**Product**
A wafer check valve for 6-inch pipe: a self-acting one-way valve, clamped between two pipe flanges.

**Who needs it**
Plants with pumps, blowers and compressors. Valves that shut late cause water hammer, and crews cannot see or adjust them without opening the line.

**Must fit**
- ASME B16.5 NPS 6 Class 150 flanges: 279.4 mm across, eight 19.05 mm studs in 22.2 mm holes on a 241.3 mm circle
- Pipe gap: 70 mm face to face, plus gaskets
- Downstream pipe bore: 154 mm or more; moving parts may reach 90 mm into it
- Outside: up to 225 mm from the pipe's axis on one side; inside the flange rim on the other, where pipes run close

**Duty**
- Level pipe or rising flow
- Water, oily compressed air, mildly corrosive liquids; outdoors
- 19 bar at 38 °C, either direction; 30 bar shell test (ASME B16.34)
- Flange studs clamp with up to 560 kN

**Targets**
- Starts to open at 5 kPa or less
- Loses 20 kPa or less at 200 m³/h of water
- Shuts unaided from any opening, before the flow reverses
- No visible seat leak at 1 or 19 bar
- Closing force adjustable by 40 per cent or more, with the line in service
- Open or shut visible from outside
- Any moving part that passes through the wall stays held if its seal's fixings come off
- Can be fitted later for working by hand on a drained line
- 14 kg or less, with a place for a hoist hook

**Business**
- 600 a year
- Factory cost: 400 euros or less

**Maker**
A small valve works. It has no face-grooving tool for its lathes, and buys in annealing.

The designer's answer:

**What 19 bar and a dying flow ask for**

Two load cases rule. Shut, 19 bar of back pressure on a sealing circle of about 122 mm gives 22 kN. Closing, the valve has only a few newton-metres to work with, because 5 kPa on the same circle is 59 N. So the shut load must bypass the hinge, and friction must stay small.

**One disc, with its spring outside**

Two half-discs on a centre post would fit, but their springs sit in the fluid, out of reach and out of sight. A disc sliding on a stem has the same fault and blocks the bore. I choose one disc that swings on a shaft near the top, with one shaft end brought out to a lever. The lever shows the disc's position and takes a tension spring. A counterweight would add inertia just when the disc must move fast, and its pull would change with the pipe's attitude.

The other shaft end stops in a blind bore: one seal fewer, and nothing beyond the flange rim on that side. The shaft's axis is 81 mm above the pipe's axis, just outside the 154 mm outlet bore, and passes between the flange studs.

**A ring inside eight studs**

The studs leave a circle of 241.3 − 19.05 = 222.25 mm. The body is 221 mm across, 0.6 mm clear all round. Its waist is 192 mm, leaving a 19 mm wall. Keeping the full diameter would add about 3 kg of stainless and use up the mass allowance. The clamp load gives 560 000 / 10 300 mm² = 54 MPa on average, with bending on top because the gaskets bear further out than the wall. In all I estimate 255 MPa of local compression at the waist's fillets. Cast 316 yields at 205 MPa, and a thicker waist would crowd the gland, so the body is duplex stainless (CD3MN), which yields at 415 MPa.

Cut from a block, the body would need about 37 kg of stainless to leave 9 kg. The cost aim rules that out, so it is investment cast and machined only on faces, seat, bores and threads. A soluble core leaves the pocket for the disc's hub.

**How far the disc may open**

The disc is 136 mm across and swings 55 degrees, until a lug on its arm meets the top of the outlet bore. Its rim then comes 3.2 mm from a 154 mm pipe. At 60 degrees about 1.3 mm would remain, yet the body can sit 2.2 mm off centre: 0.6 mm to the studs and 1.6 mm of stud play. I accept the smaller opening and give the 112 mm port a bell mouth.

The disc is a hollow dome with a wall of about 7.5 mm, cast in 316 (CF8M) with its arm. Under 19 bar the dome spreads its rim with about 5.0 kN, or 63 MPa over 79 mm². A flat plate of that thickness would bend at about 156 MPa. Both are below cast 316's yield of 205 MPa; the seat test at 19 bar has to confirm the disc.

**Sealing without loading the hinge**

Metal on metal alone would weep at 1 bar. A 5 mm FKM O-ring, which tolerates oily air, stands 0.6 mm proud of the seat in a dovetail groove. Back pressure squeezes it 12 per cent, until the disc lies on metal at about 8 MPa.

The hub must follow that movement, or the shaft would take part of the 22 kN. Its hole is therefore 0.55 mm longer toward the inlet. A flat on the shaft drives the hub, and at rest the spring holds the disc against the free ring. With no face-grooving tool, the dovetail is milled; a 6.2 mm hole lets the cutter in.

**Enough spring, little friction**

In level pipe the disc's weight does almost nothing near the seat, so the spring must shut it. The lever's arm is 46 mm long and points down toward the outlet. At rest the spring pulls 60 N at 29 mm from the axis: 1.7 N m. Fully open it pulls 118 N at 45 mm: 5.3 N m. Its line never crosses the axis. I estimate friction at 19 bar at about 1.1 N m, mostly packing.

The spring has 27 coils of 2.5 mm stainless wire, 23 mm outside. An M5 eye bolt in a bent steel bracket anchors it. Two nuts move the eye bolt 17.5 mm down or 5 mm up, for 2.4 or 1.5 N m at rest.

**A shaft that cannot blow out**

At 19 bar the 13.9 mm shaft is pushed outward with 288 N. Its 17.8 mm middle bears on the drive bushing, which hands the load to a washer and the packing. If the gland comes off, an M5 screw in the hub catches a slot in the shaft after 1.4 mm at most. The shaft is 316 bar. PTFE bushings and spacers keep stainless off stainless without grease.

**Making and buying**

Gland and lever are also investment castings, since each joins a round hub to ears or an arm. Shaft, bushings and spacers are turned; the bracket is laser cut and bent once. O-ring, packing, washers, screws, studs, nuts and eye bolt are standard parts, which serves the cost aim.

**Assembly from one side and the outlet**

1. The blind bushing goes in from the right, then the seat ring through the outlet.
2. The disc's hub and two spacers are lifted into the pocket, and the shaft slides through. Its taper gathers them.
3. The retaining screw is set flush with thread locker.
4. Drive bushing, packing washer, packing, studs, gland and nuts follow.
5. Lever, cross bolt, bracket, eye bolt and spring finish the valve.

**Check against the brief**

- **Flanges and gap:** met; 221 mm across, inside the studs' 222.25 mm, and 70 mm long.
- **Reach into the pipe:** met, 79 mm of the 90 allowed. Schedule 80 pipe is too narrow.
- **Outside room:** met; the lever's end is 199 mm out and its top 93.5 mm up, so √(199² + 93.5²) = 220 mm from the pipe's axis, under 225. The other side reaches 130 mm, inside the rim's 139.7 mm.
- **Mass and hoisting:** met; about 12 kg against 14, with a lug.
- **Shell at 30 bar:** to be tested. The thinnest roof, 7.5 mm over a 35 mm pocket, works out at 3 × 35² / (2 × 7.5²) = 33 MPa.
- **Clamp load:** to be tested at 560 kN before release. The estimated 255 MPa at the waist's fillets is 255 / 415 = 61 per cent of the duplex body's yield.
- **Seat leak:** to be tested. A tenth of a millimetre of error at the hinge would need some back pressure to seal, so 1 bar is the harder case.
- **Opening pressure:** to be tested. Rising flow with the spring drawn down is worst: 2.4 N m of spring, 0.8 of weight and 1.1 of friction need about 4.5 kPa.
- **Flow loss:** to be tested. One velocity head in the port is 16 kPa at 200 m³/h, and the 55 degree opening costs some flow.
- **Shutting from any opening:** the spring's torque exceeds the estimated friction throughout. Shutting before reversal is to be tested. A gland tightened to twice the intended load can stall the disc until the spring is drawn down, and rising flow would then need about 5.3 kPa to open it. So the gland nuts' torque has to be worked out before release and given with the valve.
- **Adjustment:** met, 1.5 to 2.4 N m, or 60 per cent where 40 is asked, from outside.
- **Visible position:** met by the lever.
- **Shaft held:** met, as 288 N over the M5 screw's 14 mm² is 20 MPa, but the packing would still blow, so the gland comes off only on a drained line.
- **Working by hand:** met; the lever has an 8 mm cross hole. The M4 cross bolt limits this to a drained line.
- **Corrosion:** wetted metal is 316 or duplex stainless; outside parts are stainless or painted. The buyer's liquids are still to be named and checked against these metals and the FKM ring.
- **Cost:** not costed; quotes for 600 a year must show whether it keeps to 400 euros. Near-net castings, one reamed bore for both bushings and standard fasteners serve it; bought-in annealing and the body's duplex add to it.

design.py (build123d, millimetres) builds the pieces and their assembly, and ends with product, the parts list, where each made piece names the folder of its shop programs.

FILE: design.py
"""Wafer swing check valve, NPS 6, Class 150, with an outside lever and tension spring."""
from math import cos, hypot, radians, sin, sqrt, tan

from build123d import *


# Body: y runs from the outlet face to the inlet face, z up from the pipe's axis
FACE_D, LENGTH, EDGE = 221, 70, 1  # gasket faces for ASME B16.5 NPS 6 Class 150 flanges
SERRATION_FROM, SERRATION_PITCH, SERRATIONS, SERRATION_R, SERRATION_DEPTH = 79, 0.5, 60, 1.5, 0.02  # ASME B16.5 concentric finish: 51 grooves an inch, Ra 5
OUTLET_D, SEAT_Y, SEAT_D, SEAT_RISE, BEARING_BOSS_D = 154, 53, 139, 0.5, 24
STEP_D, STEP_Y = 152, 50  # step at the foot of the outlet bore
RIM, FLANGE_ROOT, BLEND, ROUND = 8, 12, 3, 1.5
WAIST_D, WAIST_FILLET = 192, 10  # the wall reaches under the gaskets and carries the flange studs' 560 kN
BLOCK_WIDTH, HOUSING_END, HOUSING_TOP, HOUSING_ROUND, CROWN_D = 46, 68, 98, 5, 210
PAD_END, PAD_HEIGHT = 130, 23
ARROW_X, ARROW_LENGTH, ARROW_HEAD, ARROW_STEM, ARROW_RISE = 120, 30, 10, 4, 1.5
LUG_Y, LUG_THICK, LUG_WIDTH, LUG_Z, LUG_HOLE = 42, 9, 32, 125, 20
PORT_D, BELL_R = 112, 13  # bell-mouthed inlet
RING_BORE, RING_CORD = 115, 5  # seat ring: stretched 2% onto the groove's inner flank, squeezed 12% when the disc lies on the metal seat
GROOVE_LIP_D, GROOVE_MOUTH, GROOVE_DEPTH, GROOVE_ANGLE, LIP_ROUND = 118, 4.2, 4.4, 76, 0.4  # dovetail, narrower between its rounded lips than the ring's cord
DROP_HOLE, DROP_CHAMFER = 6.2, 0.3  # the groove is milled, for want of a face-grooving tool; this hole lets the cutter in and spares the inner lip
POCKET_HALF, POCKET_FRONT, POCKET_TOP, POCKET_ROUND = 17.5, 10, 96, 14  # room for the disc's hub

# Shaft line: x from the middle of the valve
SHAFT_Y, SHAFT_Z, SHAFT_D = 35, 81, 14
PLAY, SLIP, END_FLOAT = 0.1, 0.05, 0.2  # the bushings are a slip fit: with the gland off and the retaining screw out, the shaft draws the drive bushing and the packing out
DRIVE_D, DRIVE_PLAY, TAPER = 18, 0.2, 6  # the shaft's thick middle can't pass the packing washer or the gland; its taper gathers hub and spacers as it goes in
FLAT, FLAT_END = 6, 13.2  # the drive flat faces the outlet: its distance from the axis, and its end
JOURNAL_D, JOURNAL_END, SHAFT_END = 12, -43, 168
RETAINER_X, RETAINER_DROP, RETAINER_LENGTH = -7, 20, 10  # a screw in the hub keeps the shaft from blowing out with the gland off (ASME B16.34); set flush, with thread locker
SLOT_WIDTH, SLOT_FLOOR, SLOT_ROUND = 7, 1.5, 1  # its tip stands clear in a slot across the flat, so that the disc still floats; the floor is measured from the axis
BUSH_D, BLIND_END, BLIND_BUSH_LENGTH = 18, -44, 20  # both seats are one reamed bore with a flat floor
BLIND_LEAD, DRIVE_LEAD = 1, 0.3  # chamfers of the bushings' leading ends
BOX_D, BOX_FLOOR, BOX_WASHER = 20, 52, 1.5  # stuffing box, with a DIN 988 washer on its floor
PACKING_RINGS, PACKING_FREE, PACKING = 3, 3.5, 3  # a ring's height: free, as drawn, and as the gland squeezes it
SPACER_D, SPACER_BORE, SPACER_THICK = 25, 18.2, 4.1

# Disc: heights from its sealing face
DISC_D, DISC_RIM, RIM_ROUND, CONE_D, CONE_HEIGHT, BOSS_D, DISC_HEIGHT = 136, 6, 2, 122, 31, 37, 32
HOLLOW_D, HOLLOW_TOP_D, HOLLOW_DEPTH = 112, 32, 24  # hollow inlet side
ARM_WIDTH, ARM_HEIGHT, ARM_FILLET, NECK_FILLET, HUB_D = 26, 25, 2, 5, 26
# The disc is drawn on the metal seat, where back pressure puts it; the hub's hole is longer toward the inlet, so that this never loads the shaft.
# At rest the spring turns the shaft 6 degrees further: the flat's upper edge pushes the hub to the end of the hole, and the disc lies flat on the free ring.
FLOAT = 0.55
STOP_WIDTH, STOP_HEIGHT, STOP_FOOT, STOP_CREST = 9, 32, 44, 48.5
SWING = 55  # the stop lug's slope lies along the top of the outlet bore; the rim is then 3 clear of the narrowest pipe allowed, NPS 6 Schedule 40

# Gland
GLAND_X, GLAND_THICK, GLAND_D, GLAND_EAR = 85, 5, 26, 12
GLAND_PLAY, GLAND_BORE = 0.2, 14.4  # clear of the shaft as the spring bends it
STUD_R, STUD_ANGLE, STUD_LENGTH = 16.5, 45, 38
STUD_DEPTH, STUD_THREAD_DEPTH, STUD_SPOT = 7, 9, 10  # set with thread locker; the waist is spot-faced for the lower stud

# Spring lever: places along it from its inner end
LEVER_X, LEVER_D, LEVER_LENGTH, LEVER_ROUND, CRANK_FILLET = 141, 25, 58, 1, 2
LEVER_BORE_DEPTH = 30
CROSS_AT, CROSS_HOLE, CROSS_BOLT_LENGTH, HANDLE_AT, HANDLE_HOLE = 11, 4.1, 35, 47, 8
CROSS_BOLT_SHANK = 21  # its plain shank fills the holes and lies in both shear planes
CRANK_AT, CRANK_R, CRANK_DROP, CRANK_THICK, CRANK_WIDTH, CRANK_HOLE = 18, 46, 43, 6, 9, 4.5

# Bracket, eye bolt and spring
SHEET, BEND_R, FOOT_CORNER = 5, 7.5, 1
RELIEF, RELIEF_LENGTH = 2.5, 16  # slit beside the bend
LEG_Y, LEG_WIDTH, LEG_TOP, FOOT_Z, FOOT_Y, FOOT_WIDTH = 11, 40, 9, -104, -17, 41
BOLT_Y, BOLT_LENGTH, BOLT_THREAD_DEPTH = (20, 42), 20, 16
EYE_Z, EYE_D, EYE_THICK, EYE_HOLE, EYE_LENGTH = -71, 12, 6, 5, 45  # DIN 444 M5, threaded up to the eye
DRAW, LET_OUT = 17.5, 5  # the eye bolt's setting: down until the upper nut is at its eye, up until the lower nut is at its tip
# At rest, with all play taken up, the spring pulls 60 N and shuts the disc with 1.7 N m (1.5 let out, 2.4 drawn down).
# Against it at 19 bar: packing 0.7, thrust 0.2, journals and the disc's weight 0.2. With the disc open its hooks bear 650 MPa (790 drawn down).
SPRING_D, COILS, INITIAL_TENSION = 23, 27, 30  # close wound
WIRE, HOOK_D = 2.5, 14

# Standard fasteners; the cross bolt and the gland have nylon-insert nuts against shaking
M4 = {"d": 4, "pitch": 0.7, "flats": 7, "head": 2.8, "nut": 3.2, "lock nut": 5}
M5 = {"d": 5, "pitch": 0.8, "hole": 5.5, "flats": 8, "nut": 4.7, "lock nut": 6.2, "washer": (10, 5.3, 1)}
M8 = {"d": 8, "pitch": 1.25, "hole": 9, "flats": 13, "head": 5.3, "washer": (16, 8.4, 1.6)}

MIDDLE = LENGTH / 2
HUB_Y = SHAFT_Y - SEAT_Y
DRIVE_HALF = POCKET_HALF - END_FLOAT
RETAINER_WAY = Vector(0, -cos(radians(RETAINER_DROP)), -sin(radians(RETAINER_DROP)))
RETAINER_SEAT = Plane(Vector(RETAINER_X, HUB_Y, SHAFT_Z) + RETAINER_WAY * HUB_D / 2, z_dir=RETAINER_WAY).location
UNDERCUT = GROOVE_DEPTH / tan(radians(GROOVE_ANGLE))
RING_R = GROOVE_LIP_D / 2 + GROOVE_MOUTH / 2
DROP_R = (GROOVE_LIP_D + DROP_HOLE) / 2 + 0.1
PACKING_X = BOX_FLOOR + BOX_WASHER
NOSE_LENGTH = GLAND_X - PACKING_X - PACKING * PACKING_RINGS
STUDS = [(-s * STUD_R * cos(radians(STUD_ANGLE)), s * STUD_R * sin(radians(STUD_ANGLE))) for s in (1, -1)]
EARS = [(-STUD_R, 0), (STUD_R, 0)]
CROSS_X = LEVER_X + CROSS_AT
CRANK_TIP = (-CRANK_R * cos(radians(CRANK_DROP)), -CRANK_R * sin(radians(CRANK_DROP)))
SPRING_X, SPRING_Y = LEVER_X + CRANK_AT, SHAFT_Y + CRANK_TIP[0]
HOOK_LIFT = WIRE / 2 + 0.4  # a curved hook bears on the two broken edges of its hole
SPRING_TOP = SHAFT_Z + CRANK_TIP[1] - CRANK_HOLE / 2 + HOOK_LIFT
SPRING_BOTTOM = EYE_Z + EYE_HOLE / 2 - HOOK_LIFT
ON_BASE = (Align.CENTER, Align.CENTER, Align.MIN)
HANGING = (Align.CENTER, Align.CENTER, Align.MAX)


def side_edges(builder, plane):
    return ShapeList(edge for face in builder.faces().filter_by(plane) for edge in face.outer_wire().edges())


def in_waist(edges):
    return edges.filter_by_position(Axis.Y, RIM / 2 + 0.1, LENGTH - RIM / 2 - 0.1)


def block(half_length, bottom, top):
    """A bar across the waist that widens into both flanges."""
    with BuildPart() as bar:
        with BuildSketch() as section:
            with Locations((0, MIDDLE)):
                Rectangle(FACE_D / 2 - EDGE, LENGTH - RIM, align=(Align.MIN, Align.CENTER))
                Rectangle(FACE_D, BLOCK_WIDTH, align=(Align.MIN, Align.CENTER))
            fillet(section.vertices().sort_by_distance((FACE_D / 2, MIDDLE))[:2], BLEND)
        revolve(axis=Axis.Y)
        with Locations((0, MIDDLE, bottom)):
            Box(2 * half_length, LENGTH, top - bottom, align=ON_BASE, mode=Mode.INTERSECT)
    return bar.part


def outside_of_body():
    """The casting's outside: two flanges and a waist, side pads, shaft housing and lifting lug."""
    r, waist = FACE_D / 2, WAIST_D / 2
    with BuildPart() as pads:
        add(block(PAD_END, -PAD_HEIGHT / 2, PAD_HEIGHT / 2))
        fillet(in_waist(pads.edges()).filter_by(lambda e: abs(e.center().Z) > 1 or abs(e.center().X) > PAD_END - 1), ROUND)
    with BuildPart() as housing:
        add(block(HOUSING_END, HOUSING_TOP / 3, HOUSING_TOP))
        fillet(in_waist(housing.edges().group_by(Axis.Z)[-1]).filter_by_position(Axis.X, 1 - HOUSING_END, HOUSING_END - 1), HOUSING_ROUND)
        fillet(in_waist(side_edges(housing, Plane.YZ)).filter_by_position(Axis.Z, HOUSING_TOP / 2, LUG_Z), ROUND)
    with BuildPart() as lug:
        with BuildSketch(Plane.XZ.offset(-LUG_Y)):
            SlotCenterPoint((0, HOUSING_TOP), (0, LUG_Z), LUG_WIDTH)
            with Locations((0, LUG_Z)):
                Circle(LUG_HOLE / 2, mode=Mode.SUBTRACT)
        extrude(amount=-LUG_THICK)
        fillet(side_edges(lug, Plane.XZ), ROUND)
    with BuildPart() as body:
        with BuildSketch() as half:
            Polygon((0, 0), (r, 0), (r, RIM), (waist, FLANGE_ROOT), (waist, LENGTH - FLANGE_ROOT), (r, LENGTH - RIM), (r, LENGTH), (0, LENGTH), align=None)
            fillet(half.vertices().group_by(Axis.X)[1], WAIST_FILLET)
        revolve(axis=Axis.Y)
        for bar in (pads, housing):
            add(bar.part)
            fillet(body.edges(Select.NEW).filter_by(lambda e: hypot(e.center().X, e.center().Z) < r - BLEND), BLEND)
        with BuildSketch(Plane.XZ.offset(-MIDDLE)):  # crown over the hub's pocket
            Circle(CROWN_D / 2)
            with Locations((0, HOUSING_TOP - HOUSING_ROUND - 1)):
                Rectangle(CROWN_D, CROWN_D, align=(Align.CENTER, Align.MIN), mode=Mode.INTERSECT)
        extrude(amount=MIDDLE - RIM, both=True)
        fillet(body.edges(Select.NEW).filter_by_position(Axis.Z, CROWN_D / 2 - BLEND, LUG_Z), ROUND)
        add(lug.part)
        fillet(body.edges(Select.NEW).filter_by_position(Axis.Z, HOUSING_TOP, LUG_Z), BLEND)
        with BuildSketch(Plane.XY.offset(PAD_HEIGHT / 2)):  # flow arrows
            with Locations((-ARROW_X, MIDDLE), (ARROW_X, MIDDLE)):
                tip, barb, stem = ARROW_LENGTH / 2, ARROW_HEAD / 2, ARROW_STEM / 2
                Polygon((0, -tip), (barb, 0), (stem, 0), (stem, tip), (-stem, tip), (-stem, 0), (-barb, 0), align=None)
        extrude(amount=ARROW_RISE)
    return body.part


def waterway():
    """Outlet bore with the bushings' bosses and a step, raised seat, port and bell mouth."""
    floor, throat, mouth = SEAT_Y + SEAT_RISE, (PORT_D / 2, LENGTH - BELL_R), (PORT_D / 2 + BELL_R, LENGTH)
    with BuildPart() as way:
        with BuildSketch() as half:
            with BuildLine():
                Polyline(mouth, (0, LENGTH), (0, 0), (OUTLET_D / 2, 0), (OUTLET_D / 2, STEP_Y - EDGE), (STEP_D / 2, STEP_Y), (STEP_D / 2, floor),
                         (SEAT_D / 2 + SEAT_RISE, floor), (SEAT_D / 2, SEAT_Y), (PORT_D / 2, SEAT_Y), throat)
                RadiusArc(throat, mouth, BELL_R)
            make_face()
            fillet(half.vertices().filter_by_position(Axis.Y, floor - 0.1, floor + 0.1), EDGE)
        revolve(axis=Axis.Y)
        with Locations(Plane.YZ * Pos(SHAFT_Y, SHAFT_Z)):
            Cylinder(BEARING_BOSS_D / 2, OUTLET_D, mode=Mode.SUBTRACT)
        fillet(way.edges(Select.NEW), BLEND)
    return way.part


def hub_pocket():
    bottom = SHAFT_Z - POCKET_ROUND
    with BuildPart() as pocket:
        with BuildSketch(Plane.YZ) as side:
            with Locations((POCKET_FRONT, bottom)):
                Rectangle(SEAT_Y - POCKET_FRONT, POCKET_TOP - bottom, align=Align.MIN)
            fillet(side.vertices().group_by(Axis.Y)[-1], POCKET_ROUND)
        extrude(amount=POCKET_HALF, both=True)
        fillet(side_edges(pocket, Plane.YZ).filter_by_position(Axis.Z, bottom + 1, LUG_Z), ROUND)
    return pocket.part


def tapped_hole(size, depth):
    return Cylinder(size["d"] / 2, depth, align=HANGING) + Cylinder((size["d"] - size["pitch"]) / 2, depth + 3 * size["pitch"], align=HANGING)


def make_body():
    stud_hole, bolt_hole = tapped_hole(M5, STUD_THREAD_DEPTH), tapped_hole(M8, BOLT_THREAD_DEPTH)
    with BuildPart() as body:
        add(outside_of_body())
        add([waterway(), hub_pocket()], mode=Mode.SUBTRACT)
        rims = body.edges().filter_by(GeomType.CIRCLE).filter_by(lambda e: e.radius > OUTLET_D / 2 - 1).group_by(Axis.Y)
        chamfer(rims[0] + rims[-1], EDGE)
        with BuildSketch():  # the seat ring's groove
            inner, outer, floor = GROOVE_LIP_D / 2, GROOVE_LIP_D / 2 + GROOVE_MOUTH, SEAT_Y + GROOVE_DEPTH
            Polygon((inner, SEAT_Y), (outer, SEAT_Y), (outer + UNDERCUT, floor), (inner - UNDERCUT, floor), align=None)
        revolve(axis=Axis.Y, mode=Mode.SUBTRACT)
        fillet(body.edges(Select.LAST).filter_by(GeomType.CIRCLE).group_by(Axis.Y)[0], LIP_ROUND)
        with Locations(Plane.XZ.offset(-SEAT_Y) * Pos(0, DROP_R)):
            Cylinder(DROP_HOLE / 2, GROOVE_DEPTH, align=HANGING, mode=Mode.SUBTRACT)
            Cone(DROP_HOLE / 2, DROP_HOLE / 2 + DROP_CHAMFER, DROP_CHAMFER, align=HANGING, mode=Mode.SUBTRACT)
        with BuildSketch():  # serrations of both gasket faces
            off = SERRATION_R - SERRATION_DEPTH
            with Locations([(SERRATION_FROM + k * SERRATION_PITCH, y) for k in range(SERRATIONS) for y in (-off, LENGTH + off)]):
                Circle(SERRATION_R)
        revolve(axis=Axis.Y, mode=Mode.SUBTRACT)
        with Locations(Plane.YZ.offset(HOUSING_END) * Pos(SHAFT_Y, SHAFT_Z)):
            for d, end in ((BOX_D, BOX_FLOOR), (BUSH_D, BLIND_END)):
                Cylinder(d / 2, HOUSING_END - end, align=HANGING, mode=Mode.SUBTRACT)
            with Locations(STUDS):
                add(stud_hole, mode=Mode.SUBTRACT)
            with Locations(STUDS[1]):
                Cylinder(STUD_SPOT / 2, STUD_SPOT, align=ON_BASE, mode=Mode.SUBTRACT)
        with Locations([Plane.YZ.offset(PAD_END) * Pos(y, 0) for y in BOLT_Y]):
            add(bolt_hole, mode=Mode.SUBTRACT)
    return body.part


def stop_slope(height):
    """The z of the stop lug's slope, at a height above the sealing face."""
    bore_top = sqrt(OUTLET_D**2 - STOP_WIDTH**2) / 2
    return SHAFT_Z - (SHAFT_Z - bore_top + (height + HUB_Y) * sin(radians(SWING))) / cos(radians(SWING))


def make_disc():
    with BuildPart() as arm:
        with BuildSketch(Plane.YZ) as side:
            back = HUB_Y + HUB_D / 2
            Polygon((-ARM_HEIGHT, 0), (back, 0), (back, SHAFT_Z), (-ARM_HEIGHT, SHAFT_Z), align=None)
            with Locations((HUB_Y, SHAFT_Z)):
                Circle(HUB_D / 2)
            fillet(side.vertices().sort_by_distance((-ARM_HEIGHT, SHAFT_Z - HUB_D / 2))[0], NECK_FILLET)
        extrude(amount=ARM_WIDTH / 2, both=True)
        fillet(side_edges(arm, Plane.YZ).filter_by_position(Axis.Z, 1, LUG_Z), EDGE)
    with BuildPart() as disc:
        with BuildSketch() as half:
            Polygon((0, -DISC_HEIGHT), (BOSS_D / 2, -DISC_HEIGHT), (BOSS_D / 2, -CONE_HEIGHT), (CONE_D / 2, -DISC_RIM), (DISC_D / 2, -DISC_RIM), (DISC_D / 2, 0), (0, 0), align=None)
            fillet(half.vertices().group_by(Axis.X)[-1].sort_by(Axis.Y)[0], RIM_ROUND)
        revolve(axis=Axis.Y)
        add(arm.part)
        fillet(disc.edges(Select.NEW).filter_by_position(Axis.Y, 2 - ARM_HEIGHT, 0), ARM_FILLET)
        with BuildSketch(Plane.YZ):  # stop lug
            Polygon((-ARM_HEIGHT, STOP_FOOT), (-ARM_HEIGHT, stop_slope(ARM_HEIGHT)), (-STOP_HEIGHT, stop_slope(STOP_HEIGHT)), (-STOP_HEIGHT, STOP_CREST), align=None)
        extrude(amount=STOP_WIDTH / 2, both=True)
        fillet(disc.edges(Select.LAST).group_by(Axis.Y)[-1], ARM_FILLET)
        with BuildSketch():
            Polygon((0, -HOLLOW_DEPTH), (HOLLOW_TOP_D / 2, -HOLLOW_DEPTH), (HOLLOW_D / 2, 0), (0, 0), align=None)
        revolve(axis=Axis.Y, mode=Mode.SUBTRACT)
        with BuildSketch(Plane.YZ):  # the flat carries the spring's torque
            with Locations((HUB_Y + (FLOAT - DRIVE_PLAY) / 2, SHAFT_Z)):
                SlotCenterToCenter(FLOAT, DRIVE_D)
            with Locations((HUB_Y - FLAT - PLAY, SHAFT_Z)):
                Rectangle(HUB_D, HUB_D, align=(Align.MAX, Align.CENTER), mode=Mode.SUBTRACT)
        extrude(amount=ARM_WIDTH, both=True, mode=Mode.SUBTRACT)
        with Locations(RETAINER_SEAT):
            Hole(M5["d"] / 2, RETAINER_LENGTH)
    return disc.part


def make_shaft():
    journal, middle, outer = (JOURNAL_D - PLAY) / 2, (DRIVE_D - DRIVE_PLAY) / 2, (SHAFT_D - PLAY) / 2
    with BuildPart() as shaft:
        with BuildSketch() as half:
            Polygon((JOURNAL_END, 0), (SHAFT_END, 0), (SHAFT_END, outer), (DRIVE_HALF, outer), (DRIVE_HALF, middle),
                    (-DRIVE_HALF, middle), (-DRIVE_HALF - TAPER, journal), (JOURNAL_END, journal), align=None)
            corners = half.vertices().filter_by_position(Axis.Y, 1, DRIVE_D).sort_by(Axis.X)
            chamfer([corners[0], corners[-1]], EDGE)
        revolve(axis=Axis.X)
        with Locations((FLAT_END, -FLAT)):
            Box(FLAT_END - JOURNAL_END, DRIVE_D, DRIVE_D, align=(Align.MAX, Align.MAX, Align.CENTER), mode=Mode.SUBTRACT)
        with BuildSketch():  # slot for the retaining screw
            with Locations((RETAINER_X, -SLOT_FLOOR)):
                RectangleRounded(SLOT_WIDTH, DRIVE_D, SLOT_ROUND, align=(Align.CENTER, Align.MAX))
        extrude(amount=DRIVE_D, both=True, mode=Mode.SUBTRACT)
        with Locations((CROSS_X, 0)):
            Hole(CROSS_HOLE / 2)
    return shaft.part


def bushing(bore, length, lead):
    with BuildPart() as bush:
        Cylinder((BUSH_D - SLIP) / 2, length, align=ON_BASE)
        chamfer(bush.edges().sort_by(Axis.Z)[-1], lead)
        Hole(bore / 2)
    return bush.part


def make_blind_bushing():
    return bushing(JOURNAL_D, BLIND_BUSH_LENGTH, BLIND_LEAD)


def make_drive_bushing():
    """Its inner end takes the shaft's thrust, and hands it on to the packing washer."""
    return bushing(SHAFT_D, BOX_FLOOR - POCKET_HALF, DRIVE_LEAD)


def ring(outside, bore, thick):
    with BuildPart() as part:
        Cylinder(outside / 2, thick, align=ON_BASE)
        Hole(bore / 2)
    return part.part


def make_spacer():
    return ring(SPACER_D, SPACER_BORE, SPACER_THICK)


def gland_flange():
    lean = (GLAND_D - GLAND_EAR) / 2 / STUD_R  # sine of the angle of the sides, which touch boss and ears
    x, y = GLAND_D / 2 / lean, GLAND_D / 2 / sqrt(1 - lean**2)
    with BuildPart() as flange:
        with BuildSketch() as outline:
            Polygon((x, 0), (0, y), (-x, 0), (0, -y), align=None)
            fillet(outline.vertices().filter_by_position(Axis.Y, -1, 1), GLAND_EAR / 2)
            fillet(outline.vertices().filter_by_position(Axis.X, -1, 1), GLAND_D / 2)
        extrude(amount=GLAND_THICK)
    return flange.part


def make_gland():
    with BuildPart() as gland:
        add(gland_flange())
        Cylinder((BOX_D - GLAND_PLAY) / 2, NOSE_LENGTH, align=HANGING)
        Hole(GLAND_BORE / 2)
        with Locations(EARS):
            Hole(M5["hole"] / 2)
    return gland.part


def cast_lever():
    with BuildPart() as crank:
        with BuildSketch(Plane.YZ.offset(CRANK_AT)):
            SlotCenterPoint(Vector(CRANK_TIP) / 2, CRANK_TIP, CRANK_WIDTH)
        extrude(amount=CRANK_THICK / 2, both=True)
        fillet(side_edges(crank, Plane.YZ), LEVER_ROUND)
    with BuildPart() as lever:
        with BuildSketch(Plane.YZ):
            Circle(LEVER_D / 2)
        extrude(amount=LEVER_LENGTH)
        fillet(side_edges(lever, Plane.YZ), LEVER_ROUND)
        add(crank.part)
        fillet(lever.edges(Select.NEW), CRANK_FILLET)
    return lever.part


def make_lever():
    with BuildPart() as lever:
        add(cast_lever())
        with Locations(Plane.YZ):
            Cylinder(SHAFT_D / 2, LEVER_BORE_DEPTH, align=ON_BASE, mode=Mode.SUBTRACT)
            with Locations(CRANK_TIP):
                Hole(CRANK_HOLE / 2)
        with Locations((CROSS_AT, 0)):
            Hole(CROSS_HOLE / 2)
        with Locations(Plane.XZ * Pos(HANDLE_AT, 0)):  # for the pin of a hand lever
            Hole(HANDLE_HOLE / 2)
    return lever.part

def make_bracket():
    with BuildPart() as bracket:
        with BuildSketch(Plane.XZ.offset(-LEG_Y)) as section:
            with Locations((0, FOOT_Z)):
                Rectangle(SHEET, LEG_TOP - FOOT_Z, align=Align.MIN)
                Rectangle(FOOT_WIDTH, SHEET, align=Align.MIN)
            fillet(section.vertices().sort_by_distance((SHEET, FOOT_Z + SHEET))[0], BEND_R)
            fillet(section.vertices().sort_by_distance((0, FOOT_Z))[0], BEND_R + SHEET)
        extrude(amount=-LEG_WIDTH)
        with BuildSketch(Plane.XY.offset(FOOT_Z)) as foot:
            with Locations((0, FOOT_Y)):
                Rectangle(FOOT_WIDTH, LEG_Y - FOOT_Y, align=Align.MIN)
            fillet(foot.vertices().group_by(Axis.Y)[0], FOOT_CORNER)
            with Locations((0, LEG_Y - RELIEF / 2)):
                SlotOverall(2 * RELIEF_LENGTH, RELIEF, mode=Mode.SUBTRACT)
            with Locations((SPRING_X - PAD_END, SPRING_Y)):
                Circle(M5["hole"] / 2, mode=Mode.SUBTRACT)
        extrude(amount=SHEET)
        with Locations([Plane.YZ * Pos(y, 0) for y in BOLT_Y]):
            Hole(M8["hole"] / 2)
    return bracket.part


def make_spring():
    return ring(SPRING_D, SPRING_D - 2 * WIRE, SPRING_TOP - SPRING_BOTTOM)


# Bought parts
def hexagon(flats, height):
    with BuildPart() as part:
        Cylinder(0.58 * flats, height, align=ON_BASE)
        chamfer(part.edges().filter_by(GeomType.CIRCLE), 0.06 * flats)
        with BuildSketch():
            RegularPolygon(flats / 2, 6, major_radius=False)
        extrude(amount=height, mode=Mode.INTERSECT)
    return part.part


def bolt(size, length):
    return hexagon(size["flats"], size["head"]) + Cylinder(size["d"] / 2, length, align=HANGING)


def nut(size):
    return hexagon(size["flats"], size["nut"]) - Cylinder(size["d"] / 2, size["nut"], align=ON_BASE)


def lock_nut(size):
    """Nylon-insert nut: a hexagon with a round collar."""
    height = size["lock nut"]
    return hexagon(size["flats"], size["nut"]) + Cylinder(0.47 * size["flats"], height, align=ON_BASE) - Cylinder(size["d"] / 2, height, align=ON_BASE)


def set_screw(size, length):
    with BuildPart() as part:
        Cylinder(size["d"] / 2, length, align=HANGING)
        chamfer(part.edges().sort_by(Axis.Z)[0], 0.12 * size["d"])
        with BuildSketch():
            RegularPolygon(size["d"] / 4, 6, major_radius=False)
        extrude(amount=-0.6 * size["d"], mode=Mode.SUBTRACT)
    return part.part


def eye_bolt():
    with BuildPart() as part:
        Sphere(EYE_D / 2)
        Box(EYE_THICK, EYE_D, EYE_D, mode=Mode.INTERSECT)
        Cylinder(M5["d"] / 2, EYE_LENGTH, align=HANGING)
        with Locations(Plane.YZ):
            Hole(EYE_HOLE / 2)
    return part.part


if __name__ == "__main__":
    AXIS_Z = EYE_LENGTH - EYE_Z
    valve = Pos(0, 0, AXIS_Z)
    line, anchor = valve * Pos(0, SHAFT_Y, SHAFT_Z), valve * Pos(SPRING_X, SPRING_Y)
    outward, inward = Plane.YZ.location, Rot(0, -90, 0)
    bolt_seats = [valve * Pos(PAD_END + SHEET, y) * outward for y in BOLT_Y]
    under_foot = FOOT_Z - M5["washer"][2]
    spacer, packing, stud = make_spacer(), ring(BOX_D, SHAFT_D - PLAY, PACKING_FREE), Cylinder(M5["d"] / 2, STUD_LENGTH, align=HANGING)
    nut_m5, lock_nut_m5, bolt_m8, washer_m8 = nut(M5), lock_nut(M5), bolt(M8, BOLT_LENGTH), ring(*M8["washer"])
    assembly = Compound(children=[
        valve * make_body(),  # Body-1
        valve * Pos(0, SEAT_Y + GROOVE_DEPTH - RING_CORD / 2) * Rot(90, 0, 0) * Torus(RING_R, RING_CORD / 2),  # Seat ring-1
        valve * Pos(0, SEAT_Y) * make_disc(),  # Disc-1
        line * make_shaft(),  # Shaft-1
        valve * Pos(0, SEAT_Y) * RETAINER_SEAT * set_screw(M5, RETAINER_LENGTH),  # Retaining screw-1
        line * Pos(BLIND_END + BLIND_BUSH_LENGTH, 0) * inward * make_blind_bushing(),  # Blind bushing-1
        line * Pos(BOX_FLOOR, 0) * inward * make_drive_bushing(),  # Drive bushing-1
        *[line * side * Pos(0, 0, (POCKET_HALF + ARM_WIDTH / 2 - SPACER_THICK) / 2) * spacer for side in (inward, outward)],  # Thrust spacer
        line * Pos(BOX_FLOOR, 0) * outward * ring(BOX_D - PLAY, SHAFT_D + PLAY, BOX_WASHER),  # Packing washer-1
        *[line * Pos(PACKING_X + k * PACKING, 0) * outward * packing for k in range(PACKING_RINGS)],  # Packing ring
        line * Pos(GLAND_X, 0) * outward * Rot(0, 0, -STUD_ANGLE) * make_gland(),  # Gland-1
        *[line * Pos(HOUSING_END - STUD_DEPTH + STUD_LENGTH, *at) * outward * stud for at in STUDS],  # Gland stud
        *[line * Pos(GLAND_X + GLAND_THICK, *at) * outward * lock_nut_m5 for at in STUDS],  # Gland nut
        line * Pos(LEVER_X, 0) * make_lever(),  # Spring lever-1
        line * Pos(CROSS_X, 0, LEVER_D / 2) * bolt(M4, CROSS_BOLT_LENGTH),  # Cross bolt-1
        line * Pos(CROSS_X, 0, -LEVER_D / 2) * Rot(180, 0, 0) * lock_nut(M4),  # Cross nut-1
        valve * Pos(PAD_END, 0) * make_bracket(),  # Bracket-1
        *[seat * washer_m8 for seat in bolt_seats],  # Bracket washer
        *[seat * Pos(0, 0, M8["washer"][2]) * Rot(0, 0, 30) * bolt_m8 for seat in bolt_seats],  # Bracket bolt
        anchor * Pos(0, 0, EYE_Z) * eye_bolt(),  # Eye bolt-1
        anchor * Pos(0, 0, under_foot) * ring(*M5["washer"]),  # Adjusting washer-1
        *[anchor * Pos(0, 0, z) * nut_m5 for z in (FOOT_Z + SHEET, under_foot - M5["nut"])],  # Adjusting nut
        anchor * Pos(0, 0, SPRING_BOTTOM) * make_spring(),  # Spring-1
    ])

    RIGHT, UP, DOWN, OUTLET = [1, 0, 0], [0, 0, 1], [0, 0, -1], [0, -1, 0]
    HINGE = {"at": [0, SHAFT_Y, AXIS_Z + SHAFT_Z], "axis": [-1, 0, 0]}
    ANCHOR, TURN = [SPRING_X, SPRING_Y, AXIS_Z + FOOT_Z], 360 / M5["pitch"]  # degrees of a nut for 1 mm
    ON_EYE_BOLT = {"type": "screw", "on": "eye bolt", "at": ANCHOR, "pitch": M5["pitch"]}
    STAINLESS_316 = {"material": "stainless steel 316", "finish": "stainless steel"}  # the disc and gland are CF8M, its casting grade
    STAINLESS_304 = {"material": "stainless steel 304", "finish": "stainless steel"}
    DUPLEX = {"material": "stainless steel 2205", "finish": "stainless steel"}  # the body is CD3MN, its casting grade: cast 316 would yield at the waist's fillets under the flange studs' 560 kN
    PTFE = {"material": "PTFE", "finish": "white plastic"}  # the bushings are of a filled bearing grade
    PACKINGS = [f"Packing ring-{k + 1}" for k in range(PACKING_RINGS)]
    product = {
        "name": "Wafer swing check valve with outside spring, NPS 6 Class 150",
        "yearly": 600,
        "pieces": {
            "Body": {"folder": "body", **DUPLEX,
                     "threads": [{"male": False, "d": M5["d"], "pitch": M5["pitch"], "from": [HOUSING_END, SHAFT_Y + y, SHAFT_Z + z],
                                  "to": [HOUSING_END - STUD_THREAD_DEPTH, SHAFT_Y + y, SHAFT_Z + z]} for y, z in STUDS]},
            "Disc": {"folder": "disc", **STAINLESS_316},
            "Shaft": {"folder": "shaft", **STAINLESS_316},
            "Blind bushing": {"folder": "blind_bushing", **PTFE},
            "Drive bushing": {"folder": "drive_bushing", **PTFE},
            "Thrust spacer": {"folder": "spacer", **PTFE},
            "Gland": {"folder": "gland", "material": "stainless steel 316", "finish": "black paint"},
            "Spring lever": {"folder": "lever", "material": "cast steel", "finish": "black paint"},
            "Bracket": {"folder": "bracket", "material": "mild steel S235", "finish": "black paint"},
            "Spring": {"folder": "spring", **STAINLESS_304},
            "Seat ring": {"bought": f"ORING {RING_BORE}x{RING_CORD}", "material": "rubber FKM", "finish": "black rubber"},
            "Retaining screw": {"bought": f"ISO4026 M5x{RETAINER_LENGTH}", **STAINLESS_316},
            "Packing washer": {"bought": f"DIN 988 support washer {SHAFT_D} x {BOX_D} x {BOX_WASHER}", **STAINLESS_316, "grams": 2},
            "Packing ring": {"bought": f"braided PTFE packing ring {SHAFT_D} x {BOX_D} x {PACKING_FREE}", "material": "braided PTFE cord", "finish": "white plastic", "grams": 1},
            "Gland stud": {"bought": f"ROD M5x{STUD_LENGTH}", **STAINLESS_304},
            "Gland nut": {"bought": "ISO7040 M5", **STAINLESS_304},
            "Cross bolt": {"bought": f"ISO 4014 hexagon bolt M4 x {CROSS_BOLT_LENGTH}", **STAINLESS_304, "grams": 4,
                           "threads": [{"male": True, "d": M4["d"], "pitch": M4["pitch"], "from": [0, 0, -CROSS_BOLT_SHANK], "to": [0, 0, -CROSS_BOLT_LENGTH]}]},
            "Cross nut": {"bought": "ISO10511 M4", **STAINLESS_304},
            "Bracket washer": {"bought": "ISO7089 M8", "material": "stainless steel 304", "finish": "blackened steel"},
            "Bracket bolt": {"bought": f"ISO4017 M8x{BOLT_LENGTH}", "material": "stainless steel 304", "finish": "blackened steel"},
            "Eye bolt": {"bought": f"DIN 444 LB eye bolt M5 x {EYE_LENGTH}", **STAINLESS_304, "grams": 9,
                         "threads": [{"male": True, "d": M5["d"], "pitch": M5["pitch"], "from": [0, 0, -EYE_D / 2], "to": [0, 0, -EYE_LENGTH]}]},
            "Adjusting washer": {"bought": "ISO7089 M5", **STAINLESS_304},
            "Adjusting nut": {"bought": "ISO4032 M5", **STAINLESS_304},
        },
        # The disc also floats on the shaft, and the spacers and bushings are free to turn
        "bodies": {"body": ["Body-1"], "disc": ["Disc-1", "Shaft-1", "Retaining screw-1", "Spring lever-1", "Cross bolt-1", "Cross nut-1"], "eye bolt": ["Eye bolt-1"], "upper nut": ["Adjusting nut-1"], "lower nut": ["Adjusting nut-2"]},
        "joins": [["Seat ring-1", "Body-1", "snap"]],
        "joints": [
            {"name": "swing", "type": "hinge", "on": "body", "moves": "disc", **HINGE, "range": [0, SWING]},
            # Both nuts are run back to free the eye bolt, and are tightened against the foot to lock it
            {"name": "lock", "moves": "upper nut", **ON_EYE_BOLT, "axis": UP, "range": [0, DRAW * TURN], "holds_by": ["Adjusting nut-1", "Bracket-1"]},
            {"name": "adjust", "moves": "lower nut", **ON_EYE_BOLT, "axis": DOWN, "range": [0, LET_OUT * TURN], "holds_by": ["Adjusting nut-2", "Adjusting washer-1"]},
            {"name": "preload", "type": "slide", "on": "body", "moves": "eye bolt", "at": ANCHOR, "axis": DOWN, "range": [-LET_OUT, DRAW],
             "after": {"lock": DRAW * TURN, "adjust": LET_OUT * TURN}, "holds_by": ["Adjusting nut-1", "Bracket-1"]},
        ],
        "stops": [
            *[{"joint": "swing", "at": at, "between": ["Disc-1", "Body-1"]} for at in (0, SWING)],
            {"joint": "preload", "at": DRAW, "between": ["Adjusting nut-1", "Bracket-1"]},
            {"joint": "preload", "at": -LET_OUT, "between": ["Adjusting nut-2", "Adjusting washer-1"]},
        ],
        "springs": [{"copy": "Spring-1", "from": ["eye bolt", [SPRING_X, SPRING_Y, AXIS_Z + SPRING_BOTTOM]], "to": ["disc", [SPRING_X, SPRING_Y, AXIS_Z + SPRING_TOP]]}],
        "order": [
            {"put": ["Body-1"]},
            {"put": ["Blind bushing-1"], "from": RIGHT, "travel": 130},
            {"put": ["Seat ring-1"], "from": OUTLET, "travel": 70},
            {"put": ["Disc-1"], "turn": {**HINGE, "angle": 50}, "path": [[0, 0, -20], [0, -90, 0]]},
            {"put": ["Thrust spacer-1", "Thrust spacer-2"], "path": [[0, -6, 0], [0, 0, -21], [0, -60, 0]]},
            {"put": ["Shaft-1"], "from": RIGHT, "travel": 150},
            {"put": ["Retaining screw-1"], "from": list(RETAINER_WAY), "travel": 40},
            {"put": ["Drive bushing-1"], "from": RIGHT, "travel": 160},
            *[{"put": [copy], "from": RIGHT, "travel": 130} for copy in ("Packing washer-1", *PACKINGS)],
            {"put": ["Gland stud-1", "Gland stud-2"], "from": RIGHT, "travel": 60},
            {"put": ["Gland-1"], "from": RIGHT, "travel": 115},
            {"put": ["Gland nut-1", "Gland nut-2"], "from": RIGHT, "travel": 30},
            {"put": ["Spring lever-1"], "from": RIGHT, "travel": 40},
            {"put": ["Cross bolt-1"], "from": UP, "travel": 45},
            {"put": ["Cross nut-1"], "from": DOWN, "travel": 20},
            {"put": ["Bracket-1"], "from": RIGHT, "travel": 40},
            {"put": ["Bracket washer-1", "Bracket washer-2"], "from": RIGHT, "travel": 30},
            {"put": ["Bracket bolt-1", "Bracket bolt-2"], "from": RIGHT, "travel": 30},
            {"group": "anchor", "steps": [{"put": ["Eye bolt-1"]}, {"put": ["Adjusting nut-1"], "from": DOWN, "travel": 25}]},
            {"put": ["@anchor"], "from": UP, "travel": 30},
            {"put": ["Adjusting washer-1"], "from": DOWN, "travel": 20},
            {"put": ["Adjusting nut-2"], "from": DOWN, "travel": 20},
            {"put": ["Spring-1"], "from": RIGHT, "travel": 40},  # hooked into the crank, stretched, and hooked into the eye
        ],
        "show": [{"move": {"swing": SWING / 4}, "seconds": 1}, {"move": {"swing": SWING}, "seconds": 1.5}, {"move": {"swing": SWING}, "seconds": 1},
                 {"move": {"swing": SWING / 2}, "seconds": 1.5}, {"move": {"swing": 0}, "seconds": 0.5}, {"move": {"swing": 0}, "seconds": 0.5}],
        "spec": {
            "grams": 12000,
            "loads": [{"in": "Body-1", "bar": 19}, {"on": "Disc-1", "newtons": 22000, "way": [0, 1, 0], "at": [0, SEAT_Y - DISC_HEIGHT, AXIS_Z]}],  # 19 bar of back pressure
            "flows": [{"of": "water", "bar": 19, "in": [0, LENGTH - 2, AXIS_Z], "out": [0, 2, AXIS_Z - 40], "open": {"swing": SWING}, "shut": {"swing": 0}, "bore": 100}],
        },
        "stands": False,
        "mounted": ["Body-1"],
    }
